Subject: Spraying drone for our own crews

Hello,

We spray orchards, terraces and small fields under contract, where tractors cannot go. We need a battery-powered multi-rotor crop-spraying drone, 300 a year, all for our own crews. We also pay for every repair, so we aim for a works price of €4,000 without battery.

It must carry 20 litres, spray at least 4 L/min through standard 110° flat-fan tips, and stay up for 7 minutes with a fifth of the charge left. Full throttle must lift 1.6 times the loaded weight. Loaded hover is rated at 5,400 W. We already own the packs: 12 cells, 44.4 V, 22 Ah, 6.4 kg, 184 mm wide, 220 long and 76 high, with two keyed sockets in one end.

Two people lift it into a van, so it may weigh 28 kg with its battery and an empty tank. In the van it gets a floor space 1,100 mm square and 750 mm of height. Crews must make it ready without tools. Our filling nozzle is 70 mm across.

Landings are rough: allow for 3 g with a full tank, and for standing on a 15° slope. The machine is wet with pesticide all day and is rinsed with a garden hose each evening. A broken blade or spray nozzle must be changed in the field with hex keys, and a whole rotor arm in our workshop within an hour.

The builder is a machining and sheet-metal shop that buys in its plastic parts. No single tool may cost more than €15,000, and two fitters do the assembly by hand.

Regards,
Fleet manager

---

**What 20 litres asks of the rotors**

At the mass limit the drone takes off at 28 + 20 = 48 kg. Lifting 1.6 times that takes 48 × 9.81 × 1.6 = 753 N. I design for 23.4 kg with battery, so 43.4 kg at take-off and 71 N per rotor in hover with six rotors. The structure is sized for 150 N on one rotor.

**Rotors, folding and arm material**

| Choice | Option | At the brief's limits | Result |
|---|---|---|---|
| Rotors | Four | 188 N each; 933 mm propellers for equal disc area | One stopped motor means a crash |
| | **Six** | 126 N each; 762 mm propellers | Chosen |
| | Eight | 94 N each; arms grow from 850 to 977 mm | A third more motors, controllers and joints to buy and repair |
| Stowing | Arms swing sideways | Outer arm 517 mm, next joint only 394 mm away | Neighbours cross at one height |
| | Arms pull off | A power and a hose connection at each arm | Twelve joints in the wet |
| | **Arms fold down** | Thrust closes the joint | Chosen |
| Arm tube | Carbon | Saves about 0.7 kg over six arms | Dearer to buy and replace |
| | **Aluminium** | 100 MPa at the root | Chosen for the price aim |

With one rotor stopped and its opposite throttled back, the other four need 43.4 × 9.81 / 4 = 106 N each. They can give 134 N. Whether the controller flies this is to be tested.

Six rotors on an 850 mm radius also stand 850 mm apart, so the propellers clear each other by 88 mm.

**Motor and propeller**

| Axis | Needed | Available |
|---|---|---|
| Rotor, hover | 2.4 N m at 3,150 rpm; 2.5 N m if the drone weighs 25.3 kg | 2.6 N m continuous; heating to be tested |
| Rotor, full throttle | 4.8 N m at 4,450 rpm on a fresh pack | 60 A × 0.08 N m/A = 4.8 N m |
| Pump | 5 L/min × 0.35 MPa = 29 W | 60 W input |
| Fold, by hand | 150 N × 0.456 m = 68 N m under thrust | Joint faces and a 6 mm pin |

A direct-drive outrunner needs no reducer. Two 6901 bearings sit in the motor base; the lower one takes the upward pull.

Each blade turns on a 10 mm steel bush, so it folds by hand and opens by spin. At full throttle a 73 g blade pulls 0.073 × 466² × 0.158 = 2.5 kN. About 158 mm² remains beside the hole, so the mean stress is 16 MPa. The peak at the hole's edge is estimated at 60 MPa and needs a spin test.

Every blade change in the field breaks the thread lock on the hub screws and blade bolts, and a loose screw can throw a blade. Each of them therefore also has a wedge-locking washer. The washers are sunk 1.8 mm into the 4 mm hub plate, so that the screws keep their lengths; the next longer M3 screw would run into the bearing.

**An arm that thrust holds shut**

The hinge pin lies 26 mm below the tube's axis. The joint faces meet only from 8 mm above the axis, at least 34 mm from the pin. The pin therefore sees at most 68 / 0.034 = 2.0 kN, or 36 MPa in double shear. The sprung latch carries only the arm's weight, at rest and in a landing.

The tube is 35 × 1.2 mm. At the mouth of the root clamp it sees 150 N × 0.6955 m = 104 N m, which is 100 MPa on 1,041 mm³, against a yield of about 240 MPa. Two plates 44 mm apart hold the six clamps.

The arm folds through 95°. The lamp at its tip then swings 8 mm above the floor, which ties the joint's radius to the height of the legs.

Loose blades on the hanging arms could reach about 1,180 mm across, and the van gives 1,100 mm. A van kit, which is not in the model yet, is therefore to hold six blocks of closed-cell foam, 100 mm wide, 60 mm along the arm and 70 mm high, with a groove 7 mm deep for the tube. Each block sits on its arm 600 mm from the centre and fills the 63 mm between the tube and the blades, which are folded back toward the joint. A 25 × 650 mm hook-and-loop strap, the same as the battery's, goes round tube, block and both blades.

**Tank, pack and legs**

The tank hangs between two leg frames on four tabs. The filler stands at the front, with an 84 mm bore. The pack lies in a tray on the tank and is lifted over its kerb and out to the rear, so a crew changes it without touching the spray system.

Each leg frame is one 16 × 3 mm tube with four bends. The runners stand 606 mm apart and have 459 mm of straight tube on the ground. A rung across each frame carries the tank's tabs.

**Materials and processes at 300 a year**

| Pieces | Material | Process, and what it asks of the shape |
|---|---|---|
| Floor, top plate, deck | 6061-T6 | Laser cut; flat |
| Battery tray, radar bracket | 5052-H32 | Laser cut and bent; 2 mm inside radius |
| Root clamps, fold halves, pods, leg sockets | 6061-T6 | Extruded bar, sawn and machined; one constant section |
| Controller cases | 6063-T6 | The same, with fins along the bar |
| Arm tubes, drop rods | 6061-T6 | Sawn and drilled |
| Leg frames, rungs, tabs | 6061-T6 | Legs bent soft, rungs sawn, tabs laser cut; all welded, then aged and powder coated |
| Motor bases and bells, lamp and mast bases | 6061-T6 | Turned, then milled or drilled |
| Propeller hubs; latches | 6061-T6; 7075-T6 | Milled from flat bar |
| Shafts, bushes, end washers | Stainless 303 | Turned |
| Tank | HDPE | Rotational moulding; 3 mm wall, inserts moulded in |
| Canopy | ASA | Vacuum formed; 3° draft |
| Blades, rod holders | PA6-GF30 | Injection moulded; blade sections sheared so that both sides draw |
| Lamp lens; fill cap | PC; HDPE | Injection moulded; the cap's thread is cut afterwards |
| Arm collars | EPDM | Compression moulded |

Rotational moulding and vacuum forming keep the two largest plastic pieces on simple tools. Shrinkage moves the tank's inserts, so the pump has oversize holes, and the flow meter and radar bracket have slots.

**Bought parts**

Motor stators and magnet rings, controllers, bearings, pump, flow meter, nozzles, flight controller, radar, aerials and connectors are bought. Six 02-size flat-fan tips pass about 4.7 L/min at 3 bar.

**Power and spray through the fold**

Loaded hover draws 5,400 / 44.4 = 122 A through two 180 A plugs side by side. Full throttle draws 6 × 60 = 360 A for seconds, which is all that the plugs are rated for. Two plugs never share quite evenly, so the heating of the fuller one has to be worked out and tested before release, or the 60 A limit lowered.

A 10 mm power loom and an unbroken 8 mm hose run inside each arm. Folding draws 30.2 mm × 1.66 rad = 50 mm of loom. The loom weaves from side to side on both sides of the joint and stores 56 mm. The hose joints at the manifold hang below the floor, outside the electronics bay.

**Assembly and service**

1. Fit leg sockets, manifold, standoffs and distribution board to the floor.
2. Add the inner arms and bolt down the top plate.
3. Push in the leg frames and cross-bolt them.
4. Slide in the finished tank and screw it to its tabs.
5. Pin on the finished outer arms and plug them in.
6. Fit electronics, canopy, blades and battery.

Blades come off with the hub plate's screws. One screw frees a nozzle. Changing an arm means taking off the canopy, unplugging its lead, drawing its hose and undoing the hinge screw.

**Check against the brief**

The model below still lacks the hose-proof electronics, the weight saving, the van kit and the longer legs for rough ground. All four must be in before it is released, unless the buyer accepts 5,760 W in place of the weight saving.

| Target | Verdict |
|---|---|
| 20 L | About 20.7 L by estimate; to be tested by filling |
| 4 L/min, standard tips | About 4.7 L/min by calculation; to be tested with hose losses |
| 7 min, a fifth left | Met by calculation: 22 Ah × 0.8 / 122 A = 8.7 min |
| 5,400 W hover | Missed by calculation at 25.3 kg: 5,400 × (45.3 / 43.4)^1.5 = 5,760 W; to be measured |
| Thrust 1.6 times weight | Met by calculation: 6 × 134 N / 426 N = 1.9; still 1.7 at 48 kg |
| Customer's pack | Fits at nominal sizes, but lifted over the tray's kerb it clears the rear leg socket by only about 1.7 mm; to be tested with moulded tanks |
| 28 kg | Design mass 23.4 kg; the aluminium pieces may bring it to about 25.3 kg; to be weighed |
| 1,100 mm square, 750 high | Height met by calculation: 680 mm. Floor space missed as modelled, at about 1,180 mm with loose blades; once the van kit straps them along the arms, their tips lie 494 mm from the centre, so the floor space is 2 × 494 = 988 mm by about 900 mm |
| Ready without tools | Met: thumb latches, blades opened by hand |
| 70 mm filling nozzle | The 84 mm bore is wide enough, but the frame's nose overhangs it about 78 mm above its mouth; entry at a slant from the front is to be tested |
| 3 g landing | Leg stress estimated at 44 MPa per g, so 132 MPa; to be drop tested, together with the latches and the tank's mounts |
| 15° slope | Met: atan(230 / 552) = 22.6° fore and aft, even with the centre of mass at arm height |
| Rinsing | Missed; the canopy seal only stops splashes, and the floor drains. The distribution board is to be lacquered after soldering, but the units and plugs under the canopy are not jet-proof. Jet-proof versions have to be found, at a higher price, the board and the room under the canopy laid out to their sizes, and the radio's 6 W led away without its fan |
| Wet with pesticide all day | Not shown; the PC lenses, ASA canopy, EPDM seals and open motors must be soak tested in the crews' products |
| Field and workshop repairs | Hex keys met: only hex-socket screws hold blades and nozzles. Arm change within the hour: to be timed |
| €4,000; €15,000 per tool | Not costed; aluminium arms, extruded sections and the simple tank and canopy tools serve them |
| 300 a year, two fitters | Processes suit the number; assembly time to be tested |

At 25.3 kg, hover would take about 5,760 W, above the rating, and the flight time would fall to about 8 minutes. About 0.7 kg of the extra is the price of aluminium arm tubes. To hold the rating, the aluminium pieces must lose 1.9 kg, more than carbon tubes alone would save. Which of them can give it up has to be worked out against the thrust and landing loads. If the saving costs too much, the buyer is to be asked whether 5,760 W will do.

Other weak spots:
- The arms must be lowered by hand and on a flat floor. Rough ground needs longer legs, for which the van's height leaves 70 mm; their stress has to be worked out before release.
- Only loose foam blocks and straps hold the folded blades, and a crew can leave them behind. Each block therefore has to be tethered to its arm when the kit is drawn.

design.py (build123d, millimetres) builds the pieces and their assembly, and ends with product, the parts list, where each made piece names the folder of its shop programs. Its other words: bodies: what moves as one, the first standing still; joins: how the copies of a body hold; joints: a tree, each at 0 in the pose drawn; stops: copies that meet at the end of a range; springs: their two ends; cables: drawn only; order: each copy with the way it comes from, and how far; show: about six seconds of the product at work; carries: the load of its use; yearly: how many are made in a year; spec: the ratings, loads, sizes and flows of such a product; drives: what moves each axis; tools: tool points with their payload; balances: it walks, flies, swims or balances. Part 1 of 4:

FILE: design.py
"""Six-rotor 20 litre crop spraying drone with arms that fold downward."""

import math
from collections import namedtuple
from functools import cache

from build123d import *


# ---------------------------------------------------------------- sizes
# An arm's own frame has x outward from the centre of the craft and z up from the tube's axis.
ARMS = 6
ARM_PITCH = 360 / ARMS
ARM_Z = 552
ROTOR_R = 850
TUBE_D = 35
TUBE_WALL = 1.2
TUBE_SEAT, BONDED_SEAT = TUBE_D + 0.08, TUBE_D + 0.15  # in the slit clamps, and in the fold
TUBE_PEG_L, TUBE_PEG_HOLE = 4, 3.1  # M3 screws clock each tube in its clamp, fold and pod; they end in its wall, clear of lead and hose
TUBE_PEG_Y = TUBE_D / 2 - TUBE_WALL + TUBE_PEG_L
LEAD = 0.5  # lead-in chamfers
PITCH = {2.5: 0.45, 3: 0.5, 4: 0.7, 5: 0.8, 6: 1.0}
CLEAR = {2.5: 2.9, 3: 3.4, 4: 4.5, 5: 5.5, 6: 6.6}

# Centre frame
BODY_ARM_FACE, BODY_SIDE_FACE, BODY_NOSE = 165, 162, 182  # from the centre
NOSE_FLANK, NOSE_FLANK_ANGLE = 80, 10
BODY_CORNER_R, BODY_NOOK_R = 12, 8
FRAME_HALF = 22  # from the arm's axis to each plate
BOTTOM_T, TOP_T = 2.5, 2
EDGE_BREAK = 0.3  # on both sides of the bottom plate's rim, where the hand carries it
CLAMP_AT = (80, 150)
CLAMP_W, CLAMP_RING_D, CLAMP_POST, CLAMP_SLIT, CLAMP_BOLT_Y = 54, 40, 9, 3, 22
CLAMP_L = CLAMP_AT[1] - CLAMP_AT[0] + CLAMP_POST
OPENING_R, NOTCH_R, NOTCH_W = 70, 92, 24  # in the top plate
POST_AT = [(144, 30), (162, 90), (144, 150), (144, 210), (162, 270), (144, 330)]  # radius and angle
STANDOFF_D, STANDOFF_THREAD = 7, 8
GROMMET_X, GROMMET_Y, GROMMET_HOLE, SMALL_GROMMET_HOLE, SENSOR_ENTRY = 30, 146, 22, 12, (-120, 46)
HOSE_GROMMET_R, HOSE_GROMMET_HOLE, HOSE_CLIMB = 58, 16, 55  # each branch hose climbs through the floor, unbroken, into its arm
DRAIN_D, DRAIN_X, AERIAL_ENTRY_R = 4, 110, 125
SEAL_W, SEAL_T, SEAL_FITTED = 8, 4.5, 3  # a splash seal under the canopy's rim; the floor drains
DECK_W, DECK_L, DECK_T = 64, 112, 2

# Canopy, from its rim upward
CANOPY_WALL, CANOPY_DRAFT = 2, 3
SKIRT_H, SKIRT_EDGE_R = 58, 5
SHOULDER_RISE, SHOULDER_SCALE = 13, 0.6
DOME_FOOT, DOME_TOP, DOME_FOOT_Z, CANOPY_H, DOME_EDGE_R = (111, 142), (100, 116), 60, 87, 6
LAND_D, LAND_Z = 13, 64  # flats for the six screws
CANOPY_Z = SEAL_FITTED - FRAME_HALF
ARM_NOTCH_W, ARM_NOTCH_R = 40, 5
COLLAR_AT, COLLAR_SQUARE, COLLAR_R, COLLAR_STRAIGHT, COLLAR_L, COLLAR_END = 158, 40.6, 6, 18, 84, 37.4
COLLAR_LIP, COLLAR_LIP_T = 44, 3

# Fold, from its joint face
FOLD_R, FOLD_RANGE, HEEL_L = 394, 95, 12  # the heel reaches that far under the pin
FOLD_L, FOLD_BARREL_D, FOLD_BAND_D, FOLD_BAND_L = 80, 38.6, 41.6, 14
FLANGE_D, FLANGE_W, FLANGE_TOP, FLANGE_BOTTOM, CABLE_BORE = 44, 2 * TUBE_PEG_Y, 21, -19.5, 28
SOCKET_FLANGE_L, HEAD_FLANGE_L = 22, 14
FACE_RELIEF, FACE_LAND_Z = 0.3, 8  # the head's face stands back below that height, so that the joint shuts at the latch and never binds at the pin
SOCKET_SEAT, HEAD_SEAT = 24, 16  # where the tubes stop
FOLD_PEG_X = FOLD_L - FOLD_BAND_L / 2
PIN_Z, PIN_D, KNUCKLE_R, FORK_W, FORK_GAP, TONGUE_W = -26, 6, 6, 30, 14, 13.5
LATCH_X, LATCH_Z, LATCH_T, LATCH_PIN_D, LATCH_PLAY, LATCH_RANGE = -6, 26.5, 8, 4, 0.25, 14.8
EAR_W, EAR_GAP, EAR_TOP, CATCH_W, CATCH_TOP = 16, 8.4, 31.5, 10, 28
SPRING_X, SPRING_D, SPRING_WIRE, SPRING_FOOT, SPRING_L, SPRING_POCKET = -17, 4.5, 0.7, 18, 13, 5.5
INNER_TUBE_AT = CLAMP_AT[0] - CLAMP_POST / 2
INNER_TUBE_L = FOLD_R - SOCKET_SEAT - INNER_TUBE_AT
OUTER_TUBE_AT = FOLD_R + HEAD_SEAT

# Motor pod, from the rotor's axis
POD_L, POD_D, POD_DECK_W, POD_DECK_T, POD_TOP = 80, 42, 62, 4.5, 21
KEEL_W, KEEL_STOCK, POD_SLIT = 30, -31.5, 1.5
POD_GROOVE_X, POD_GROOVE_W, POD_GROOVE_Y = 13, 4, 19
POD_SCREW_X, POD_SCREW_Z = (-22, 22), -22.5
KEEL_NOSE = [(26, KEEL_STOCK), (POD_L / 2, -21.5)]
MOTOR_SCREWS = [(x, y) for x in (-18, 18) for y in (-26, 26)]
OUTER_TUBE_L = ROTOR_R + POD_L / 2 - OUTER_TUBE_AT

# Motor, from the underside of its base
BASE_D, BASE_H, BASE_FLOOR, BASE_RIM = 88, 17, 6.5, 2
TOWER_D, TOWER_FOOT_D, TOWER_H, TOWER_BORE, TOWER_MOUTH = 32, 36, 38.7, 21, 25
BEARING_ID, BEARING_OD, BEARING_W, BEARING_Z = 12, 24, 6, (9, 31.5)  # 6901
BEARING_SEAT = BEARING_OD - 0.015  # N7
WAVE_WASHER_T = 0.6  # as fitted: it preloads both bearings with 40 N
SIDE_VENT_D, SIDE_VENT_Y, CORNER_VENT_D, PHASE_NOTCH_W = 16, 30, 11, 20  # cooling air comes in through the pod's deck and the base
CORNER_VENTS = [(x, y) for x in (-29.5, 29.5) for y in (-21, 21)]
STATOR_D, STATOR_H, STATOR_Z, SLOTS, AIR_GAP = 81, 20, 18.5, 36, 0.4
RING_D, RING_BORE, RING_Z, RING_H = 89, 86, 17.6, 23.4
BELL_Z, BELL_SPIGOT, BELL_H, BELL_RECESS, BELL_RECESS_D, BELL_BOSS_D, BELL_BOSS_H = 39, 2, 8, 4.3, 82, 34, 9
WINDOWS, WINDOW_R, SPOKE_W, WINDOW_CORNER = 6, (21, 40.5), 8, 4.5
SHAFT_FLANGE_D, SHAFT_FLANGE_T, SHAFT_SHOULDER_D, PILOT_L = 29, 4, 15.5, 10
END_WASHER_D, END_WASHER_T = 15.5, 2

# Propeller, 30 x 9 inches: 71 N for 2.4 N m in loaded hover at 3,150 rpm, 142 N for 4.8 N m at 4,450, where the controller holds the current to 60 A.
# The motor's 120 rpm/V reach that on a fresh pack; on 44.4 V, through 0.145 ohm of winding, leads and sagging pack, they give 4,330 rpm and 134 N.
PROP_D, PIVOT_R, PIVOT_D, PIVOT_BOLT = 762, 28, 10, 5
HUB_Z, HUB_L, HUB_W, HUB_T, HUB_PLATE_T, HUB_BLOCK_L = BELL_Z + BELL_BOSS_H, 80, 32, 7, 4, 25
HUB_SCREWS = [(x, y) for x in (-7.5, 7.5) for y in (-7.5, 7.5)]
LOCK_T, HUB_LOCK, BLADE_LOCK = 1.8, (7, 3.4, 7.4), (9, 5.4, 10)  # wedge-locking washers, sunk into the hub plate: outside, inside and pocket, which also clears the screw's head
ROOT_R, ROOT_T, ROOT_L, WASHER_D, WASHER_T = 15, 9, 21, 24, 1  # a blade pulls 2.5 kN at full throttle
FAIRING_X, FAIRING_EDGES, FAIRING_T = 40, [(14, 3.7), (-19.5, -5)], 0.6  # the root tapers into the aerofoil without a step, and ends inside it: across and height of its two edges
FLUTE_W, FLUTE_R, FLUTE_SKIN = 1.8, 10, 3.7  # narrow, round-bottomed flutes under root and shank run with the pull and keep the moulding free of voids
FLUTES = [(FLUTE_R, 0, 44), (3.3, 6.5, 50), (-3.3, 6.5, 34), (-FLUTE_R, 0, 24)]  # across, from and to
DRAG_RING_ID, DRAG_RING_CORD, DRAG_GROOVE_W, DRAG_GROOVE, BLADE_FLOAT = 12, 3, 4, 2.1, 0.3  # an O-ring presses each root between its washers
BUSH_L = BLADE_FLOAT + ROOT_T + 2 * WASHER_T
HUB_H = HUB_T + BUSH_L
BLADE_Z = HUB_Z + HUB_H - WASHER_T - ROOT_T / 2
BLADE_RANGE = 91.8
PROP_POSE = (87, 90, 90, 93, 92, 88)
TRAILING_T = 0.9
BLADE_ROWS = [  # along the span: leading edge, trailing edge, rise across the chord, thickness, height, camber
    (14, 13, -13, 0, 8.2, 0, 0), (22, 13.5, -13.5, 0.6, 8, 0, 0.2), (34, 15.5, -17.5, 6, 6.9, 0, 1.1), (52, 19, -27, 14.5, 5.4, 0, 1),
    (78, 23, -37, 18, 4.4, 0.2, 1.6), (115, 25, -41, 16.5, 4.3, 0.7, 2.6), (170, 23, -37, 11.5, 4.1, 1.5, 2.9), (235, 18, -29, 6.6, 3.4, 2.2, 2.4),
    (295, 12, -21, 3.8, 2.6, 2, 1.6), (333, 6, -16, 2.2, 2.0, 1.3, 1), (PROP_D / 2 - PIVOT_R, -3, -12, 0.9, 1.4, 1, 0.3)]

# Motor controller, from the inner end of its case
CASE_AT, CASE_L, CASE_FOOT, CASE_TOP, FIN_TOP, FINS, FIN_T = 670, 134, 10, 34.5, 39.5, 6, 1.8
CASE_NOSE, CASE_NOSE_Z, FIN_STEP_X, FIN_STEP = 16, 28, 98, 3.5
CASE_END, CASE_WALL, CASE_POCKET_R = 11, 1.5, 5.5
STRAP_W, STRAP_T, STRAP_HOLE_Z, STRAP_TOP = 9, 0.8, 22, 27
SADDLE_W, SADDLE_L, SADDLE_T, SADDLE_FITTED = 22, 10, 3, 2  # foam that keeps the straps tight
STRAP_X = (CASE_END / 2, CASE_L - CASE_END / 2)
ESC_X, ESC_L, ESC_W, ESC_H = 46, 60, 29, 12
PHASE_Y, PHASE_Z, PHASE_D, PHASE_HOLE = (-7.2, 0, 7.2), 29.8, 4.5, 5.8
BULLET_D, BULLET_PIN_L, BULLET_CUP_L = 4, 9, 8  # no thicker than their wires, so they pass the sleeves
LOOM_HOLE, LOOM_HOLE_X, LOOM_CLIMB, LAMP_LEAD_HOLE, LAMP_LEAD_X = 20, 23, 45, 5, 62

# Tip lamp, from the end of the tube
LAMP_D, LAMP_BASE_T, LAMP_SPIGOT_L, LAMP_HOLLOW_D, LAMP_WIRE_D = 42, 7, 10, 26, 8
GRIP_RING_ID, GRIP_RING_CORD, GRIP_RING_Z, GRIP_GROOVE_D, GRIP_GROOVE_W = 29, 2, -5, 29.4, 2.5  # the O-ring that holds the lamp in the tube
SEAL_LEAD_L, SEAL_LEAD_ANGLE = 2, 15  # the tube's mouth opens wider than that ring and eases it in
LAMP_BOARD_D, LAMP_BOARD_T, LAMP_RECESS = 23, 1.6, 2.5
ORING_ID, ORING_CORD, ORING_GROOVE_W, ORING_GROOVE = 27, 1.5, 2, 1.15
LENS_H, LENS_FLANGE_T, LENS_DOME_D, LENS_WALL, LENS_RIBS, LENS_RIB_T, LENS_SCREW_R = 14, 2, 30, 2, 12, 1.6, 18
LENS_CROWN_R, LENS_RIB_EDGE = 7, [(LAMP_D / 2 - 0.6, 5), (18, 9.5), (14, 12.4), (9, 13.8)]  # radius and height
LENS_ROOT_R = 0.8  # between dome, ribs and flange; it leaves the screw heads a flat seat

# Drop rod and nozzle, from the pod's keel
DROP_X, DROP_Z, DROP_LEAN, HOSE_HOLE = -9, -28, 3, 12
HOLDER_L, HOLDER_W, HOLDER_T, HOLDER_H, HOLDER_WALL, FUNNEL_H = 56, KEEL_W, 3, 33, 2.5, 16
HOLDER_SCREWS = [(x, y) for x in (-23.5, 23.5) for y in (-10.5, 10.5)]
ROD_D, ROD_WALL, ROD_TOP, ROD_L = 16, 1, -16, 117
NOZZLE_CAP_Z, NOZZLE_SCREW_Z = -23, 7  # one screw frees the nozzle, which draws its hose out of the rod

# Legs
LEG_D, LEG_WALL, LEG_BEND_R, LEG_SPLAY = 16, 3, 40, 19.5  # the wall bears 44 MPa a g at the rung, whose welds are aged with the frame
SOCKET_L, SOCKET_W, SOCKET_DROP, SOCKET_FLANGE_W, SOCKET_FLANGE_T, SOCKET_BORE = 160, 22, 14.5, 44, 6, LEG_D + 0.3
SOCKET_SCREWS = [(x, y) for x in (-62, 62) for y in (-17.5, 17.5)]
LEG_BOLT_X, LEG_END_X, HOSE_PASS_D = 45, 8, 12  # the delivery hose passes through the socket, between the ends of the legs
HIP_X, HIP_Y, FOOT_Y = 124, 108, 285
HIP_Z = ARM_Z - FRAME_HALF - BOTTOM_T - SOCKET_DROP
FOOT_X = HIP_X + (HIP_Z - LEG_D / 2) * math.tan(math.radians(LEG_SPLAY))
LEG_PATH = [(x, side * y, z) for side in (-1, 1) for x, y, z in [(LEG_END_X, HIP_Y, HIP_Z), (HIP_X, HIP_Y, HIP_Z), (FOOT_X, FOOT_Y, LEG_D / 2)][::-side]]
RUNG_D, RUNG_WALL = 14, 3
TAB_L, TAB_W, TAB_T, TAB_Y = 66, 30, 6, 120

# Tank, from the middle of its top
TANK_Z, TANK_WALL, TANK_TOP_HALF, TANK_HALF_L, TANK_EDGE_R = 415, 3, 141, 200, 16
KNEE_Z, KNEE_R, BELLY_SLOPE, TANK_CORNER_R = -92, 20, 50, 50
BELLY_ROWS = [(KNEE_Z, 152, TANK_CORNER_R), (-122, 146, 50), (-160, 131, 48), (-195, 107, 45), (-225, 72, 38), (-247, 34, 26)]  # height, half width, corner
FLOOR_Z = BELLY_ROWS[-1][0]
WING_Z, WING_X, WING_TOP, WING_HALF_L, WING_R = -118, 186, (139, -17), 142, 8
COLUMN_W, COLUMN_Y, COLUMN_R, COLUMN_CHIN, COLUMN_SLOPE, BLEND_R = 124, -180, 48, -88, 35, 5
NECK_TILT, NECK_D, NECK_FOOT_D, NECK_FOOT_H, NECK_H = 12, 98, 106, 15, 35
NECK_PITCH, THREAD_DEPTH, THREAD_GROOVE, THREAD_PLAY, THREAD_RELIEF = 6, 2, 3.2, 0.3, 4
THREAD_END_T, BLUNT_D, BLUNT_W, BLUNT_SINK = 1.5, 20, 3, 0.1  # blunt starts
OUTLET_D, OUTLET_L, OUTLET_PITCH, OUTLET_FLANGE_D = 44, 17, 2, 50
NECK_BORE, OUTLET_BORE, SPIGOT_WALL, CHANNEL_W, CHANNEL_DEPTH = 84, 24, 2.4, 34, 4
CAP_D, CAP_H, CAP_T, CAP_RIBS, GASKET_T, GASKET_FITTED = 103, 21, 2.5, 16, 3, 2.1
GASKET_D, GASKET_SEAT = 94, 1.2  # closed-cell EPDM sponge, which about 60 N squeeze home
INSERT_PROUD = 1.5
LARGE_INSERT, SMALL_INSERT = (6, 12, 12, 0), (4, 7, 8.5, INSERT_PROUD)  # thread, across flats, depth and height over the wall; blind, and moulded in
INSERT_FLOAT = 1.5  # play of an M4 screw in the feet of pump, meter and radar bracket, as the tank's shrinkage shifts its inserts
WING_SCREW_X, BLANK_X, BLANK_Z = 162, 80, -24
RUNG_Z = TANK_Z + WING_Z - TAB_T - RUNG_D / 2  # the wings lie flat on the tabs
RUNG_SHARE = (HIP_Z - RUNG_Z) / (HIP_Z - LEG_D / 2)
RUNG_X, RUNG_Y = HIP_X + (FOOT_X - HIP_X) * RUNG_SHARE, HIP_Y + (FOOT_Y - HIP_Y) * RUNG_SHARE
RUNG_COPE = math.degrees(math.atan2(FOOT_Y - HIP_Y, math.hypot(FOOT_X - HIP_X, HIP_Z - LEG_D / 2)))
PUMP_Z, PUMP_AXIS, PUMP_PORT, PUMP_FOOT_T, PUMP_FITTING_X, PUMP_FITTING_L = -183, 29, 54, 6, 26, 15
PUMP_SCREWS = [(x, y) for x in (-33, 33) for y in (-14, 6)]
PUMP_FOOT_HOLE, PUMP_WASHER_T = SMALL_INSERT[0] + INSERT_FLOAT, 0.8
FOOT_SLOT = (CLEAR[4] + INSERT_FLOAT, CLEAR[4])  # in meter and radar bracket, along the line of their two screws
METER_Z, METER_SCREW_Y, METER_PORT, BRACKET_Z, BRACKET_SCREW_X = -190, 24, (32, 13), -135, 20
VENT_Z = -15
LEVEL_Z, STEM_D, STEM_HOLE, STEM_LIP = -232, 7, 10, 1.5  # level sensor and breather sit in sealing grommets

# Battery and its tray
BATTERY_W, BATTERY_L, BATTERY_H, BATTERY_Y, BATTERY_R = 184, 220, 76, 10, 8
TRAY_T, TRAY_BEND_R, TRAY_HALF_W, TRAY_LIP_H, TRAY_SIDE_W, TRAY_FRONT_W = 2, 2, 91, 17, 60, 120
TRAY_HALF_L, TRAY_KERB_H = BATTERY_L / 2 - 1, 3.5  # the battery is lifted over the rear kerb
TRAY_WING_X, TRAY_WING_Y, TRAY_WING_W, TRAY_WING_L, TRAY_WING_ANGLE = 117, 92, 34, 17, 22
TRAY_SCREWS = [(x, y) for x in (-104, 104) for y in (-TRAY_WING_Y, TRAY_WING_Y)]
PAD_L, PAD_W, PAD_T, PAD_X = 216, 16, 1.5, (-80, 0, 80)  # rails from kerb to front lip
BELT_Y, BELT_W, BELT_T = 53, 25, 1.2
BRACKET_W, BRACKET_T, BRACKET_BEND_R, BRACKET_FOOT, BRACKET_L, RADAR_AT, RADAR_SCREW_X = 64, 2, 2, 14, 78, 46, 20

# Masts and aerials
WHIP_AT, WHIP_D, WHIP_L, WHIP_KNUCKLE, SMA_D, SMA_L, SMA_PITCH = (HIP_X, -46), 8, 88, 16, 6.35, 9, 0.71  # SMA 1/4-36 bulkheads; the whips lean with the legs
MAST_R, MAST_ANGLES, MAST_D, MAST_WALL, MAST_L = 179, (210, 330), 5, 1, 124
MAST_BASE_D, MAST_FLANGE_T, MAST_POST_D, MAST_BASE_H, MAST_SEAT, MAST_SCREW_Y, MAST_EAR_W = 24, 6, 10, 34, 16, 8.5, 30

# Boards and boxes under the canopy
BOARD_D, BOARD_T, BOARD_STANDOFF, DECK_POST = 116, 2, 26, 20
BOARD_Z = BOARD_STANDOFF - FRAME_HALF
BOARD_HOLES = [(x, y) for x in (-13, 13) for y in (-49, 49)]
MOTOR_SOCKET_R, AUX_SOCKET_R, AUX_ANGLES, HEADER_X = 26, 42, (30, 150, 210, 270), 14
BATTERY_PAD_X, BATTERY_PAD_Y = 5.5, (39, 19)  # one pair of leads is soldered in from above, the other from below
BATTERY_HOLE, MOTOR_PINS, AUX_PINS = 5, (MOTOR_SOCKET_R + 3.5, 3.6, 2.7), (AUX_SOCKET_R + 0.5, 2.5, 1.9)  # pins: radius, half pitch and hole
TIE_AT, TIE_HOLE, TIE_W, TIE_T = (9.2, 54), 3, 2.5, 1  # holds the battery leads to the board
MODULE_R = 116
FLIGHT_CONTROLLER, POWER_MODULE, CAN_HUB, RECEIVER, RADIO = (54, 72, 16), (34, 46, 13), (38, 54, 13), (32, 42, 11), (40, 58, 14)

# Leads, hoses and the manifold, which hangs under the floor with all of its joints
LOOM_D, HOSE_D, MAIN_HOSE_D, BATTERY_LEAD_D, LEAD_D = 10, 8, 10, 7.5, 2.5  # the loom is two 12 AWG wires and a throttle lead in a braided sleeve
LOOM_Z, HOSE_Z = 4.2, -5  # where lead and hose lie in the tubes
MANIFOLD_R, MANIFOLD_SCREW_Y, MANIFOLD_LEVEL = 34, 11, 13.5
MANIFOLD_Z = -FRAME_HALF - BOTTOM_T - MANIFOLD_LEVEL


# ---------------------------------------------------------------- features
Bore = namedtuple("Bore", "at along d depth tap tap_depth ream sink", defaults=(0, 0, False, 0))
X, Y, Z = Vector(1, 0, 0), Vector(0, 1, 0), Vector(0, 0, 1)
ON_FLOOR = (Align.CENTER, Align.CENTER, Align.MIN)


def sin(angle):
    return math.sin(math.radians(angle))


def cos(angle):
    return math.cos(math.radians(angle))


def tan(angle):
    return math.tan(math.radians(angle))


def polar(radius, angle, across=0.0):
    return (radius * cos(angle) - across * sin(angle), radius * sin(angle) + across * cos(angle))


def spot(place, *point):
    """A point of a placed piece, in the frame that the place is given in."""
    return (place * Pos(*point)).position


def way(place, direction):
    return spot(place, *direction) - place.position


def rod(d, start, end, mode=Mode.ADD):
    start, end = Vector(start), Vector(end)
    add(Solid.make_cylinder(d / 2, (end - start).length, Plane(start, z_dir=end - start)), mode=mode)


def block(x0, x1, y0, y1, z0, z1, mode=Mode.ADD):
    add(Solid.make_box(x1 - x0, y1 - y0, z1 - z0, Plane((x0, y0, z0))), mode=mode)


def turned(profile, axis=Axis.Z, mode=Mode.ADD):
    """Revolves a profile of (radius, place along the axis)."""
    plane = Plane(axis.position, z_dir=axis.direction)
    section = Face(Wire.make_polygon([plane.from_local_coords((r, 0, z)) for r, z in profile]))
    revolve(section, axis, mode=mode)


def tapped(at, along, size, length, through=False):
    return Bore(at, along, size - PITCH[size], length + (0 if through else 3 * PITCH[size]), size, length)


def drill(*bores):
    for bore in bores:
        at, along = Vector(bore.at), Vector(bore.along)
        rod(bore.d, at - along, at + along * bore.depth, Mode.SUBTRACT)
        if bore.tap:
            rod(bore.tap, at - along, at + along * bore.tap_depth, Mode.SUBTRACT)
        if bore.sink:
            turned([(0, -1), (bore.sink / 2 + 1, -1), (0, bore.sink / 2)], Axis(at, along), Mode.SUBTRACT)


def flange(plane, width, thickness, radius, angle, length):
    """A bent-up flange. The plane's origin is on the sheet's underside where the bend starts; its x points outward, its y up."""
    with BuildSketch(plane) as section:
        with BuildLine():
            bend = CenterArc((0, radius + thickness), radius + thickness / 2, -90, angle)
            PolarLine(bend @ 1, length, angle)
        trace(line_width=thickness)
    return extrude(section.sketch, width / 2, both=True, mode=Mode.PRIVATE)


# ---------------------------------------------------------------- centre body
def body_outline(grow=0.0):
    """The plan of the body: six arm faces, four side faces, a nose and a tail."""
    quarter = [(30, BODY_SIDE_FACE), (60, BODY_ARM_FACE), (NOSE_FLANK_ANGLE, NOSE_FLANK)]
    half = [(0, BODY_ARM_FACE), *quarter, (90, BODY_NOSE), *[(180 - a, d) for a, d in quarter[::-1]]]
    sides = [(a + turn, d + grow) for turn in (0, 180) for a, d in half]
    corners = []
    for (a, p), (b, q) in zip(sides, sides[1:] + sides[:1]):
        radius = BODY_CORNER_R + grow if sin(b - a) > 0 else BODY_NOOK_R - grow
        corners.append((Vector(p * sin(b) - q * sin(a), q * cos(a) - p * cos(b)) / sin(b - a), radius))
    with BuildSketch() as outline:
        Polygon(*[corner for corner, _ in corners], align=None)
        for corner, radius in corners:
            fillet(outline.vertices().sort_by_distance(corner)[0], radius)
    return outline.sketch.face()


CLAMP_BOLTS = [polar(r, k * ARM_PITCH, y) for k in range(ARMS) for r in CLAMP_AT for y in (-CLAMP_BOLT_Y, CLAMP_BOLT_Y)]
POSTS = [polar(*post) for post in POST_AT]
LEG_SCREWS = [(x, y + side * HIP_Y) for side in (-1, 1) for x, y in SOCKET_SCREWS]
MAST_SCREWS = [polar(MAST_R, a, y) for a in MAST_ANGLES for y in (-MAST_SCREW_Y, MAST_SCREW_Y)]
AERIAL_HOLES = [polar(r, a) for a in MAST_ANGLES for r in (MAST_R, AERIAL_ENTRY_R)]
MANIFOLD_SCREWS = [(0, -MANIFOLD_SCREW_Y), (0, MANIFOLD_SCREW_Y)]
BATTERY_ENTRIES, SMALL_ENTRIES = [(GROMMET_X, GROMMET_Y), (-GROMMET_X, GROMMET_Y)], [(GROMMET_X, -GROMMET_Y), SENSOR_ENTRY]
WHIPS = [(side * WHIP_AT[0], WHIP_AT[1]) for side in (1, -1)]


def bottom_plate_flat():
    outline = body_outline()
    with BuildSketch() as flat:
        add(outline)
        for angle in MAST_ANGLES:
            with Locations(Pos(*polar(MAST_R - MAST_EAR_W, angle)) * Rot(0, 0, angle)):
                SlotCenterToCenter(2 * MAST_EAR_W, MAST_EAR_W)
        with Locations(*CLAMP_BOLTS, *LEG_SCREWS):
            Circle(CLEAR[4] / 2, mode=Mode.SUBTRACT)
        with Locations(*POSTS, *BOARD_HOLES, *MAST_SCREWS, *MANIFOLD_SCREWS):
            Circle(CLEAR[3] / 2, mode=Mode.SUBTRACT)
        for d, places in ((GROMMET_HOLE, BATTERY_ENTRIES), (SMALL_GROMMET_HOLE, SMALL_ENTRIES), (SMA_D + 0.25, WHIPS)):
            with Locations(*places):
                Circle(d / 2, mode=Mode.SUBTRACT)
        with PolarLocations(HOSE_GROMMET_R, ARMS):
            Circle(HOSE_GROMMET_HOLE / 2, mode=Mode.SUBTRACT)
        with Locations((-DRAIN_X, 0), (DRAIN_X, 0), *AERIAL_HOLES):
            Circle(DRAIN_D / 2, mode=Mode.SUBTRACT)
    return flat.sketch.face()


def make_bottom_plate():
    flat = bottom_plate_flat()
    with BuildPart() as plate:
        extrude(flat, BOTTOM_T)
        chamfer([edge for side in plate.faces().filter_by(Axis.Z) for edge in side.outer_wire().edges()], EDGE_BREAK)
    return plate.part


def make_top_plate():
    outline = body_outline(-8)
    with BuildPart() as plate:
        with BuildSketch() as sketch:
            add(outline)
            Circle(OPENING_R, mode=Mode.SUBTRACT)
            for angle in (30, 90, 150):
                SlotOverall(2 * NOTCH_R, NOTCH_W, rotation=angle, mode=Mode.SUBTRACT)
            fillet([v for v in sketch.vertices() if abs(Vector(v).length - OPENING_R) < 0.01 and abs(v.Y) > 1], 5)
            with Locations(*CLAMP_BOLTS):
                Circle(CLEAR[4] / 2, mode=Mode.SUBTRACT)
            with Locations(*POSTS):
                Circle(CLEAR[3] / 2, mode=Mode.SUBTRACT)
        extrude(amount=TOP_T)
    return plate.part


def make_deck():
    with BuildPart() as deck:
        with BuildSketch():
            RectangleRounded(DECK_W, DECK_L, 18)
            with Locations(*BOARD_HOLES):
                Circle(CLEAR[3] / 2, mode=Mode.SUBTRACT)
        extrude(amount=DECK_T)
    return deck.part


def make_body_seal():
    outside, inside = body_outline(), body_outline(-SEAL_W)
    with BuildPart() as seal:
        extrude(outside, SEAL_T)
        extrude(inside, SEAL_T, mode=Mode.SUBTRACT)
    return seal.part


CLAMP_HOLES = [Bore((r - INNER_TUBE_AT, y, FRAME_HALF), -Z, CLEAR[4], 2 * FRAME_HALF) for r in CLAMP_AT for y in (-CLAMP_BOLT_Y, CLAMP_BOLT_Y)]
CLAMP_WAIST = TUBE_PEG_Y


def peg_thread(x, side):
    """For a screw that clocks a tube."""
    return tapped((x, side * TUBE_PEG_Y, 0), Y * -side, 3, TUBE_PEG_Y - TUBE_D / 2 + 0.2, through=True)


def peg_hole(x, side):
    return Bore((x, side * TUBE_D / 2, 0), Y * -side, TUBE_PEG_HOLE, 2 * TUBE_WALL)


CLAMP_PEG = peg_thread(CLAMP_L / 2, -1)


def clamp_section(bore=TUBE_SEAT):
    with BuildSketch() as section:
        Circle(CLAMP_RING_D / 2)
        with GridLocations(CLAMP_W - CLAMP_POST, 0, 2, 1):
            Rectangle(CLAMP_POST, 2 * FRAME_HALF)
        fillet([v for v in section.vertices() if abs(Vector(v).length - CLAMP_RING_D / 2) < 0.01], 1)
        Circle(bore / 2, mode=Mode.SUBTRACT)
    return section.sketch.face()


def make_root_clamp():
    """A slit sleeve with four bolt posts. Its webs hand the arm's moment to both plates."""
    section = clamp_section()
    with BuildPart() as clamp:
        extrude(Plane.YZ * section, CLAMP_L)
        for y in (CLAMP_WAIST, -CLAMP_WAIST - CLAMP_POST):
            block(CLAMP_POST, CLAMP_L - CLAMP_POST, y, y + CLAMP_POST, -FRAME_HALF, FRAME_HALF, Mode.SUBTRACT)
        block(0, CLAMP_L, 0, CLAMP_W, -CLAMP_SLIT / 2, CLAMP_SLIT / 2, Mode.SUBTRACT)
        drill(*CLAMP_HOLES, CLAMP_PEG, Bore((CLAMP_L, 0, 0), -X, TUBE_SEAT, 1, sink=TUBE_SEAT + 2 * LEAD))
    return clamp.part


def standoff(length):
    r = STANDOFF_D / 2
    with BuildPart() as post:
        turned([(0, 0), (r - 0.3, 0), (r, 0.3), (r, length - 0.3), (r - 0.3, length), (0, length)])
        drill(tapped((0, 0, 0), Z, 3, STANDOFF_THREAD), tapped((0, 0, length), -Z, 3, STANDOFF_THREAD))
    return post.part


def make_frame_standoff():
    return standoff(2 * FRAME_HALF)


def make_board_standoff():
    return standoff(BOARD_STANDOFF)


@cache
def canopy_body(inset=0.0):
    """The canopy as a solid: its outside, or with an inset the room under it."""
    lean, below = tan(CANOPY_DRAFT), 2 if inset else 0
    eaves = SKIRT_H - 0.82 * inset
    rim = body_outline(below * lean - inset).moved(Pos(0, 0, -below))
    top = body_outline(-eaves * lean - inset)
    crown = scale(top, SHOULDER_SCALE, about=(0, 0, 0)).moved(Pos(0, 0, eaves + SHOULDER_RISE))
    with BuildPart() as dome:
        slopes = [math.atan2(CANOPY_H - DOME_FOOT_Z, foot - top) for foot, top in zip(DOME_FOOT, DOME_TOP)]
        for radii, z in ((DOME_FOOT, DOME_FOOT_Z), (DOME_TOP, CANOPY_H)):
            with BuildSketch(Plane.XY.offset(z - inset)):
                Ellipse(*(radius - inset * math.tan(slope / 2) for radius, slope in zip(radii, slopes)))
        loft(ruled=True)
        fillet(dome.edges().sort_by(Axis.Z)[-1], DOME_EDGE_R - inset)
    dome = dome.part
    with BuildPart() as body:
        loft([rim, top.moved(Pos(0, 0, eaves)), crown], ruled=True)
        fillet([e for e in body.edges() if abs(e.center().Z - eaves) < 0.01], SKIRT_EDGE_R - inset)
        add(dome)
        if not inset:
            fillet(body.edges(Select.NEW), 2)
        with Locations(*[(x, y, LAND_Z - inset - 6.5) for x, y in POSTS]):
            Cone(LAND_D / 2 + 4 - 0.6 * inset, LAND_D / 2 - 0.6 * inset, 6.5, align=ON_FLOOR)
    return body.part


CANOPY_HOLES = [Bore((x, y, LAND_Z), -Z, CLEAR[3], 5) for x, y in POSTS]


def make_canopy():
    outside, room = canopy_body(), canopy_body(CANOPY_WALL)
    with BuildPart() as canopy:
        add(outside)
        add(room, mode=Mode.SUBTRACT)
        for k in range(ARMS):
            with BuildSketch(Plane(polar(BODY_ARM_FACE, k * ARM_PITCH), x_dir=polar(1, k * ARM_PITCH + 90), z_dir=polar(1, k * ARM_PITCH))):
                RectangleRounded(ARM_NOTCH_W, 2 * (ARM_NOTCH_W / 2 - CANOPY_Z), ARM_NOTCH_R)
            extrude(amount=8, both=True, mode=Mode.SUBTRACT)
        drill(*CANOPY_HOLES)
    return canopy.part


COLLAR_LIP_Z = BODY_ARM_FACE + 0.3 - COLLAR_AT


def make_arm_collar():
    with BuildPart() as collar:
        for z, size, radius in ((0, COLLAR_SQUARE, COLLAR_R), (COLLAR_STRAIGHT, COLLAR_SQUARE, COLLAR_R), (COLLAR_L, COLLAR_END, COLLAR_END / 2 - 0.5)):
            with BuildSketch(Plane.XY.offset(z)):
                RectangleRounded(size, size, radius)
        loft(ruled=True)
        with BuildSketch(Plane.XY.offset(COLLAR_LIP_Z)):
            RectangleRounded(COLLAR_LIP, COLLAR_LIP, COLLAR_R + 2)
        extrude(amount=COLLAR_LIP_T)
        block(-COLLAR_LIP, COLLAR_LIP, -COLLAR_LIP, CANOPY_Z, 0, COLLAR_LIP_Z, Mode.SUBTRACT)  # level with the canopy's rim, on the seal
        rod(TUBE_D, (0, 0, 0), (0, 0, COLLAR_L), Mode.SUBTRACT)
    return collar.part


MAST_BASE_OUTSIDE = [(MAST_BASE_D / 2, 0), (MAST_BASE_D / 2, MAST_FLANGE_T - LEAD), (MAST_BASE_D / 2 - LEAD, MAST_FLANGE_T), (MAST_POST_D / 2 + 1, MAST_FLANGE_T),
                     (MAST_POST_D / 2, MAST_FLANGE_T + 1), (MAST_POST_D / 2, MAST_BASE_H - 1), (MAST_POST_D / 2 - 1, MAST_BASE_H)]
MAST_BASE_BORES = [Bore((0, 0, MAST_BASE_H), -Z, MAST_D + 0.1, MAST_BASE_H - MAST_SEAT, sink=MAST_D + 1), Bore((0, 0, MAST_BASE_H), -Z, 3.5, MAST_BASE_H)]
MAST_BASE_HOLES = [tapped((0, y, 0), Z, 3, MAST_FLANGE_T, through=True) for y in (-MAST_SCREW_Y, MAST_SCREW_Y)]


def make_mast_base():
    with BuildPart() as base:
        turned([(0, 0), *MAST_BASE_OUTSIDE, (0, MAST_BASE_H)])
        drill(*MAST_BASE_BORES, *MAST_BASE_HOLES)
    return base.part


def tube(d, wall, length, holes=()):
    with BuildPart() as piece:
        with BuildSketch(Plane.YZ):
            Circle(d / 2)
            Circle(d / 2 - wall, mode=Mode.SUBTRACT)
        extrude(amount=length)
        drill(*holes)
    return piece.part


def make_mast():
    return tube(MAST_D, MAST_WALL, MAST_L)


def disc_board(d, thickness, holes):
    with BuildPart() as board:
        with BuildSketch():
            Circle(d / 2)
            for hole_d, places in holes:
                with Locations(*places):
                    Circle(hole_d / 2, mode=Mode.SUBTRACT)
        extrude(amount=thickness)
    return board.part


TIE_HOLES = [(side * TIE_AT[0], TIE_AT[1]) for side in (-1, 1)]


def make_distribution_board():
    leads = [(side * BATTERY_PAD_X, y) for side in (-1, 1) for y in BATTERY_PAD_Y]
    pins = [(d, [polar(r, angle, side * half) for angle in angles for side in (-1, 1)])
            for (r, half, d), angles in ((MOTOR_PINS, [k * ARM_PITCH for k in range(ARMS)]), (AUX_PINS, AUX_ANGLES))]
    return disc_board(BOARD_D, BOARD_T, [(3.2, BOARD_HOLES), (TIE_HOLE, TIE_HOLES), (BATTERY_HOLE, leads), *pins, (1.7, [polar(MOTOR_PINS[0] + 3.65, k * ARM_PITCH) for k in range(ARMS)])])


# ---------------------------------------------------------------- arms and folds
INNER_TUBE_HOLES = [peg_hole(CLAMP_L / 2, -1), *[peg_hole(FOLD_R - FOLD_PEG_X - INNER_TUBE_AT, side) for side in (-1, 1)]]
OUTER_TUBE_HOLES = [peg_hole(ROTOR_R - OUTER_TUBE_AT, -1), *[peg_hole(FOLD_PEG_X - HEAD_SEAT, side) for side in (-1, 1)],
                    Bore((CASE_AT + LOOM_HOLE_X - OUTER_TUBE_AT, 0, TUBE_D / 2), -Z, LOOM_HOLE, 8),
                    Bore((CASE_AT + LAMP_LEAD_X - OUTER_TUBE_AT, 0, TUBE_D / 2), -Z, LAMP_LEAD_HOLE, 8),
                    Bore((ROTOR_R + DROP_X - OUTER_TUBE_AT, 0, -TUBE_D / 2), Z, HOSE_HOLE + 2, 8)]


def make_inner_tube():
    return tube(TUBE_D, TUBE_WALL, INNER_TUBE_L, INNER_TUBE_HOLES)


TUBE_BORE = TUBE_D - 2 * TUBE_WALL
SEAL_LEAD_IN = [(TUBE_BORE / 2 + SEAL_LEAD_L * tan(SEAL_LEAD_ANGLE), OUTER_TUBE_L), (TUBE_BORE / 2, OUTER_TUBE_L - SEAL_LEAD_L)]


def make_outer_tube():
    blank = tube(TUBE_D, TUBE_WALL, OUTER_TUBE_L, OUTER_TUBE_HOLES)
    with BuildPart() as outer:
        add(blank)
        turned([(0, OUTER_TUBE_L), *SEAL_LEAD_IN, (0, OUTER_TUBE_L - SEAL_LEAD_L)], Axis.X, Mode.SUBTRACT)
    return outer.part


def fold_section(lug_w, lug_gap, lug_drop, rib_w, rib_gap, rib_top):
    """The extruded bar of a fold half: a ring, with the hinge's lugs below and the latch's ribs above."""
    with BuildSketch() as section:
        Circle(FLANGE_D / 2)
        with Locations((0, FLANGE_BOTTOM)):
            Rectangle(FLANGE_W, FLANGE_TOP - FLANGE_BOTTOM, align=(Align.CENTER, Align.MIN), mode=Mode.INTERSECT)
        for width, gap, z0, z1 in ((lug_w, lug_gap, PIN_Z - lug_drop, -16), (rib_w, rib_gap, 16, rib_top)):
            with Locations(*[(side * (width + gap) / 4, z0) for side in (-1, 1)]):
                Rectangle((width - gap) / 2, z1 - z0, align=(Align.CENTER, Align.MIN))
        Circle(CABLE_BORE / 2, mode=Mode.SUBTRACT)
    return section.sketch.face()


def socket_section():
    return fold_section(FORK_W, FORK_GAP, KNUCKLE_R, EAR_W, EAR_GAP, EAR_TOP)


def head_section():
    return fold_section(TONGUE_W, 0, HEEL_L, CATCH_W, 0, CATCH_TOP)


def fold_outside(flange_l, taper):
    """The turned outside of a fold half from its open end: band, barrel and the back of the flange."""
    band, barrel = FOLD_BAND_D / 2, FOLD_BARREL_D / 2
    return [(band - LEAD, FOLD_L), (band, FOLD_L - LEAD), (band, FOLD_L - FOLD_BAND_L), (barrel, FOLD_L - FOLD_BAND_L - 4), (barrel, flange_l + 3),
            (FLANGE_D / 2 + 0.5, flange_l), *([(FLANGE_D / 2 + 1, flange_l), (36, flange_l - taper)] if taper else [(39.5, flange_l)])]


def fold_inside(seat):
    return [(BONDED_SEAT / 2 + LEAD, FOLD_L), (BONDED_SEAT / 2, FOLD_L - LEAD), (BONDED_SEAT / 2, seat), (CABLE_BORE / 2 + 1, seat), (CABLE_BORE / 2, seat - 1)]


SOCKET_OUTSIDE, HEAD_OUTSIDE = fold_outside(SOCKET_FLANGE_L, 10), fold_outside(HEAD_FLANGE_L, 0)
SOCKET_HOLES = [Bore((0, FORK_W / 2, PIN_Z), -Y, PIN_D, FORK_W, ream=True, sink=PIN_D + 0.8),
                Bore((LATCH_X, EAR_W / 2, LATCH_Z), -Y, LATCH_PIN_D - 0.02, EAR_W, ream=True, sink=LATCH_PIN_D + 0.6),
                *[peg_thread(-FOLD_PEG_X, side) for side in (-1, 1)],
                Bore((SPRING_X, 0, FLANGE_TOP), -Z, SPRING_POCKET, FLANGE_TOP - SPRING_FOOT)]
HEAD_HOLES = [Bore((0, TONGUE_W / 2, PIN_Z), -Y, PIN_D + 0.02, TONGUE_W, ream=True, sink=PIN_D + 0.8), *[peg_thread(FOLD_PEG_X, side) for side in (-1, 1)]]
CABLE_MOUTH_R = 3  # lead and hose slide over it
HEEL_FACE = [(-(FLANGE_BOTTOM - PIN_Z - drop * -cos(FOLD_RANGE)) / sin(FOLD_RANGE), PIN_Z - drop) for drop in (0, HEEL_L + 2)]  # lies flat under the socket when the arm hangs


def fold_half(section, outside, seat, side, holes):
    """side: -1 for the socket on the inner tube, 1 for the head on the outer tube."""
    axis = Axis((0, 0, 0), X * side)
    with BuildPart() as half:
        extrude(Plane.YZ.offset(-side * KNUCKLE_R) * section, FOLD_L + KNUCKLE_R, dir=X * side)
        turned([*outside, (40, outside[-1][1]), (40, FOLD_L)], axis, Mode.SUBTRACT)
        turned([(0, FOLD_L), *fold_inside(seat), (0, seat - 1)], axis, Mode.SUBTRACT)
        with BuildSketch(Plane.XZ):
            Rectangle(KNUCKLE_R, 80, align=(Align.MAX if side > 0 else Align.MIN, Align.CENTER))
            with Locations((0, PIN_Z)):
                Circle(KNUCKLE_R, mode=Mode.SUBTRACT)
                if side > 0:  # the tongue keeps a heel, which stops the hanging arm
                    Rectangle(20, 20, align=(Align.CENTER, Align.MAX), mode=Mode.SUBTRACT)
            if side > 0:
                Polygon(*HEEL_FACE[::-1], *[(-2 * KNUCKLE_R, z) for _, z in HEEL_FACE], align=None)
        extrude(amount=30, both=True, mode=Mode.SUBTRACT)
        fillet([e for e in half.edges().filter_by(GeomType.CIRCLE) if abs(e.radius - CABLE_BORE / 2) < 0.01 and abs(e.arc_center.X) < 0.01], CABLE_MOUTH_R)
        if side > 0:
            block(0, FACE_RELIEF, -FLANGE_W, FLANGE_W, PIN_Z + KNUCKLE_R, FACE_LAND_Z, Mode.SUBTRACT)
        drill(*holes)
    return half.part


def make_fold_socket():
    return fold_half(socket_section(), SOCKET_OUTSIDE, SOCKET_SEAT, -1, SOCKET_HOLES)


def make_fold_head():
    return fold_half(head_section(), HEAD_OUTSIDE, HEAD_SEAT, 1, HEAD_HOLES)


LATCH_HEEL, LATCH_HOOK, LATCH_TAIL = FLANGE_TOP - LATCH_Z, HEAD_FLANGE_L - LATCH_X + LATCH_PLAY, -1
LATCH_PIVOT = Bore((0, 0, LATCH_T), -Z, LATCH_PIN_D + 0.05, LATCH_T, ream=True, sink=LATCH_PIN_D + 0.6)
LATCH_POCKET = Bore((SPRING_X - LATCH_X, LATCH_TAIL, LATCH_T / 2), Y, SPRING_POCKET, SPRING_FOOT + SPRING_L - LATCH_Z - LATCH_TAIL)


def latch_outline():
    """A rocker: thumb tail, heel, and a hook with a sloped nose. The arm's weight binds the hook, so one hand lifts the arm before the other presses."""
    pad = CATCH_TOP - LATCH_Z
    corners = [((-19, LATCH_TAIL), 1), ((LATCH_HEEL, LATCH_TAIL), 1.8), ((-2.5, LATCH_HEEL + 0.9), 2), ((0, LATCH_HEEL + 0.1), 0), ((4, LATCH_HEEL + 0.1), 0.5), ((4, pad), 1.8),
               ((11, pad), 2), ((16, 3.5), 2), ((LATCH_HOOK, 3.5), 1.8), ((LATCH_HOOK, -2.2), 0), ((LATCH_HOOK + 1.2, -2.2), 0), ((28.5, 3), 1), ((26, 8.5), 3), ((-19, 8.5), 3)]
    with BuildSketch() as outline:
        Polygon(*[corner for corner, _ in corners], align=None)
        for corner, radius in corners:
            if radius:
                fillet(outline.vertices().sort_by_distance(corner)[0], radius)
    return outline.sketch.face()


def make_latch():
    outline = latch_outline()
    with BuildPart() as latch:
        extrude(outline, LATCH_T)
        drill(LATCH_PIVOT, LATCH_POCKET)
    return latch.part


def make_latch_spring():
    with BuildPart() as spring:
        Cylinder(SPRING_D / 2, SPRING_L, align=ON_FLOOR)
        Cylinder(SPRING_D / 2 - SPRING_WIRE, SPRING_L, align=ON_FLOOR, mode=Mode.SUBTRACT)
    return spring.part


# ---------------------------------------------------------------- pod, controller, lamp and drop rod
KEEL = Pos(DROP_X, 0, DROP_Z) * Rot(0, DROP_LEAN, 0)
POD_DECK_HOLES = [Bore((x, y, POD_TOP), -Z, CLEAR[4], POD_DECK_T) for x, y in MOTOR_SCREWS]
POD_VENTS = [Bore((x, y, POD_TOP), -Z, CORNER_VENT_D, POD_DECK_T + 0.5) for x, y in CORNER_VENTS]
POD_PEG, POD_PEG_FACE_D, DECK_NOTCH_Y = peg_thread(0, -1), 8, SIDE_VENT_Y - SIDE_VENT_D / 2
POD_CLAMP_HOLES = [Bore((x, -KEEL_W / 2, POD_SCREW_Z), Y, CLEAR[4], KEEL_W / 2) for x in POD_SCREW_X]
POD_CLAMP_THREADS = [tapped((x, KEEL_W / 2, POD_SCREW_Z), -Y, 4, KEEL_W / 2, through=True) for x in POD_SCREW_X]
POD_KEEL_HOLES = [Bore(KEEL.position, way(KEEL, Z), HOSE_HOLE, 14), *[tapped(spot(KEEL, x, y, 0), way(KEEL, Z), 3, 6.5) for x, y in HOLDER_SCREWS]]


def pod_section(bore=TUBE_SEAT):
    with BuildSketch() as section:
        Circle(POD_D / 2)
        with Locations((0, POD_TOP - POD_DECK_T / 2)):
            RectangleRounded(POD_DECK_W, POD_DECK_T, 1)
        with Locations((0, KEEL_STOCK)):
            Rectangle(KEEL_W, 20, align=(Align.CENTER, Align.MIN))
        fillet([v for v in section.vertices() if abs(Vector(v).length - POD_D / 2) < 0.01 and 5 < abs(v.X) < 18], 1.5)
        Circle(bore / 2, mode=Mode.SUBTRACT)
    return section.sketch.face()

def make_motor_pod():
    section = pod_section()
    with BuildPart() as pod:
        extrude(Plane.YZ * section, POD_L / 2, both=True)
        split(bisect_by=Plane(KEEL))
        block(-POD_L, POD_L, -POD_SLIT / 2, POD_SLIT / 2, KEEL_STOCK, 0, Mode.SUBTRACT)
        with BuildSketch(Plane.XZ):
            Polygon(KEEL_NOSE[0], (POD_L / 2, KEEL_STOCK), KEEL_NOSE[1], align=None)
        extrude(amount=KEEL_W, both=True, mode=Mode.SUBTRACT)
        for x in (-POD_GROOVE_X, POD_GROOVE_X):
            for y in (POD_GROOVE_Y, -POD_D / 2):
                block(x - POD_GROOVE_W / 2, x + POD_GROOVE_W / 2, y, y + POD_D / 2 - POD_GROOVE_Y, -12, 12, Mode.SUBTRACT)
        for y in (DECK_NOTCH_Y, -POD_DECK_W / 2):
            block(-SIDE_VENT_D / 2, SIDE_VENT_D / 2, y, y + POD_DECK_W / 2 - DECK_NOTCH_Y, 0, POD_TOP, Mode.SUBTRACT)
        rod(POD_PEG_FACE_D, POD_PEG.at, (0, -POD_D, 0), Mode.SUBTRACT)
        drill(POD_PEG, *POD_DECK_HOLES, *POD_VENTS, *POD_CLAMP_HOLES, *POD_CLAMP_THREADS, *POD_KEEL_HOLES, Bore((-POD_L / 2, 0, 0), X, TUBE_SEAT, 1, sink=TUBE_SEAT + 2 * LEAD))
    return pod.part


CASE_POCKET_TOP = CASE_TOP - CASE_WALL
CASE_HOLES = [*[tapped((x, side * TUBE_D / 2, STRAP_HOLE_Z), Y * -side, 3, 6.5) for x in STRAP_X for side in (-1, 1)],
              *[Bore((CASE_L, y, PHASE_Z), -X, PHASE_HOLE, CASE_END + 1) for y in PHASE_Y]]
CASE_ROOF = [(0, CASE_NOSE_Z), (CASE_NOSE, FIN_TOP), (FIN_STEP_X, FIN_TOP), (FIN_STEP_X + 10, FIN_TOP - FIN_STEP), (CASE_L, FIN_TOP - FIN_STEP)]


def case_section():
    with BuildSketch() as section:
        with Locations((0, CASE_FOOT)):
            Rectangle(TUBE_D, CASE_TOP - CASE_FOOT, align=(Align.CENTER, Align.MIN))
        with Locations((0, (CASE_TOP + FIN_TOP) / 2)), GridLocations((TUBE_D - FIN_T) / (FINS - 1), 0, FINS, 1):
            Rectangle(FIN_T, FIN_TOP - CASE_TOP)
        with BuildSketch(mode=Mode.SUBTRACT):  # room for the saddle pads
            Circle(TUBE_D / 2 + SADDLE_FITTED)
            Rectangle(SADDLE_W + 2, 2 * TUBE_D, mode=Mode.INTERSECT)
        Circle(TUBE_D / 2, mode=Mode.SUBTRACT)
    return section.sketch.face()


def case_side():
    with BuildSketch() as side:
        Polygon((0, 0), (CASE_L, 0), *CASE_ROOF[::-1], align=None)
        fillet(side.vertices().sort_by_distance(CASE_ROOF[3])[0], 10)
    return side.sketch.face()


def case_pocket():
    with BuildSketch() as pocket:
        with Locations((CASE_L / 2, 0)):
            RectangleRounded(CASE_L - 2 * CASE_END, TUBE_D - 2 * CASE_WALL, CASE_POCKET_R)
    return pocket.sketch.face()


def make_controller_case():
    section, side, pocket = case_section(), case_side(), case_pocket()
    with BuildPart() as case:
        extrude(Plane.YZ * section, CASE_L)
        extrude(Plane.XZ * side, TUBE_D, both=True, mode=Mode.INTERSECT)
        extrude(pocket, CASE_POCKET_TOP, mode=Mode.SUBTRACT)
        drill(*CASE_HOLES)
    return case.part


def make_case_strap():
    with BuildPart() as strap:
        with BuildSketch(Plane.YZ):
            for half, mode in ((TUBE_D / 2 + STRAP_T, Mode.ADD), (TUBE_D / 2, Mode.SUBTRACT)):
                Circle(half, mode=mode)
                Rectangle(2 * half, STRAP_TOP, align=(Align.CENTER, Align.MIN), mode=mode)
        extrude(amount=STRAP_W / 2, both=True)
        drill(Bore((0, TUBE_D, STRAP_HOLE_Z), -Y, CLEAR[3], 2 * TUBE_D))
    return strap.part


LAMP_SPIGOT_R = TUBE_D / 2 - TUBE_WALL - 0.15
LAMP_OUTSIDE = [(LAMP_SPIGOT_R - LEAD, -LAMP_SPIGOT_L), (LAMP_SPIGOT_R, LEAD - LAMP_SPIGOT_L), (LAMP_SPIGOT_R, 0), (LAMP_D / 2 - 1, 0), (LAMP_D / 2, 1), (LAMP_D / 2, LAMP_BASE_T)]
LAMP_INSIDE = [(LAMP_HOLLOW_D / 2, -LAMP_SPIGOT_L), (LAMP_HOLLOW_D / 2, 1.5), (LAMP_WIRE_D / 2, 2.5), (LAMP_WIRE_D / 2, LAMP_BASE_T)]
LENS_SCREWS = [(0, -LENS_SCREW_R), (0, LENS_SCREW_R)]
LAMP_HOLES = [tapped((x, y, LAMP_BASE_T), -Z, 2.5, LAMP_BASE_T, through=True) for x, y in LENS_SCREWS]
ORING_R = (ORING_ID + ORING_CORD) / 2


def make_lamp_base():
    with BuildPart() as base:
        turned([*LAMP_OUTSIDE, *LAMP_INSIDE[::-1]])
        with BuildSketch(Plane.XY.offset(GRIP_RING_Z)):
            Circle(TUBE_D / 2)
            Circle(GRIP_GROOVE_D / 2, mode=Mode.SUBTRACT)
        extrude(amount=GRIP_GROOVE_W / 2, both=True, mode=Mode.SUBTRACT)
        rod(LAMP_BOARD_D + 0.5, (0, 0, LAMP_BASE_T - LAMP_RECESS), (0, 0, LAMP_BASE_T), Mode.SUBTRACT)
        with BuildSketch(Plane.XY.offset(LAMP_BASE_T)):
            Circle(ORING_R + ORING_GROOVE_W / 2)
            Circle(ORING_R - ORING_GROOVE_W / 2, mode=Mode.SUBTRACT)
        extrude(amount=-ORING_GROOVE, mode=Mode.SUBTRACT)
        drill(*LAMP_HOLES)
    return base.part


def make_lamp_board():
    return disc_board(LAMP_BOARD_D, LAMP_BOARD_T, [])


def lens_dome(inset=0.0):
    r, h = LENS_DOME_D / 2 - inset, LENS_H - inset
    with BuildPart() as dome:
        Cone(r, r - h * tan(4), h, align=ON_FLOOR)
        fillet(dome.edges().sort_by(Axis.Z)[-1], 7 - inset)
    return dome.part


def lens_valley():
    """The room between two ribs, centred on +x."""
    dome, half, inner, outer = lens_dome(), 180 / LENS_RIBS, LENS_CROWN_R + 1, LAMP_D + 1
    apex = (LENS_RIB_T / 2 + (LENS_H - LENS_FLANGE_T) * tan(1)) / sin(half)
    with BuildPart() as valley:
        with BuildSketch(Plane.XY.offset(LENS_FLANGE_T)):
            Polygon(*[(x, side * (x - apex) * tan(half)) for x, side in ((inner, -1), (outer, -1), (outer, 1), (inner, 1))], align=None)
        extrude(amount=LENS_H + 2, taper=-1)
        add(dome, mode=Mode.SUBTRACT)
        fillet([e for e in valley.edges() if inner + 0.5 < e.center().X < outer - 2 and e.center().Z < LENS_H], LENS_ROOT_R)
    return valley.part


def make_lamp_lens():
    valley, room = lens_valley(), lens_dome(LENS_WALL)
    with BuildPart() as lens:
        turned([(0, 0), (LAMP_D / 2, 0), (LAMP_D / 2, LENS_FLANGE_T), *LENS_RIB_EDGE, (LENS_CROWN_R, LENS_H), (0, LENS_H)])
        with PolarLocations(0, LENS_RIBS):
            add(valley, mode=Mode.SUBTRACT)
        add(room, mode=Mode.SUBTRACT)
        drill(*[Bore((x, y, 0), Z, CLEAR[2.5], LENS_FLANGE_T) for x, y in LENS_SCREWS])
    return lens.part


def holder_funnel(inset=0.0):
    with BuildPart() as funnel:
        for z, a, b in ((0, 22.5, 14.6), (-FUNNEL_H, 13.5, 11.9)):
            with BuildSketch(Plane.XY.offset(z + inset * (z < 0))):
                Ellipse(a - inset, b - inset)
        loft(ruled=True)
    return funnel.part


def make_rod_holder():
    funnel, room = holder_funnel(), holder_funnel(HOLDER_WALL)
    with BuildPart() as holder:
        with BuildSketch():
            RectangleRounded(HOLDER_L, HOLDER_W, 4)
        extrude(amount=-HOLDER_T)
        add(funnel)
        turned([(0, -10), (11.6, -10), (11, -HOLDER_H), (0, -HOLDER_H)])
        with BuildPart():  # gussets fore and aft
            with BuildSketch(Plane.XZ):
                Polygon((-27, -2), (-18, -15), (-11.8, 2 - HOLDER_H), (11.8, 2 - HOLDER_H), (18, -15), (27, -2), align=None)
            extrude(amount=2, both=True)
            with BuildSketch(Plane.YZ):
                Polygon((-1.5, 0), (-1, -HOLDER_H), (1, -HOLDER_H), (1.5, 0), align=None)
            extrude(amount=HOLDER_L, both=True, mode=Mode.INTERSECT)
        add(room, mode=Mode.SUBTRACT)
        seat = ROD_D / 2 + 0.1
        turned([(0, 0), (HOSE_HOLE / 2, 0), (HOSE_HOLE / 2, ROD_TOP), (seat, ROD_TOP), (seat + 0.15, LEAD - HOLDER_H), (seat + 0.65, -HOLDER_H), (0, -HOLDER_H)], mode=Mode.SUBTRACT)
        drill(*[Bore((x, y, 0), -Z, CLEAR[3], HOLDER_T) for x, y in HOLDER_SCREWS])
    return holder.part
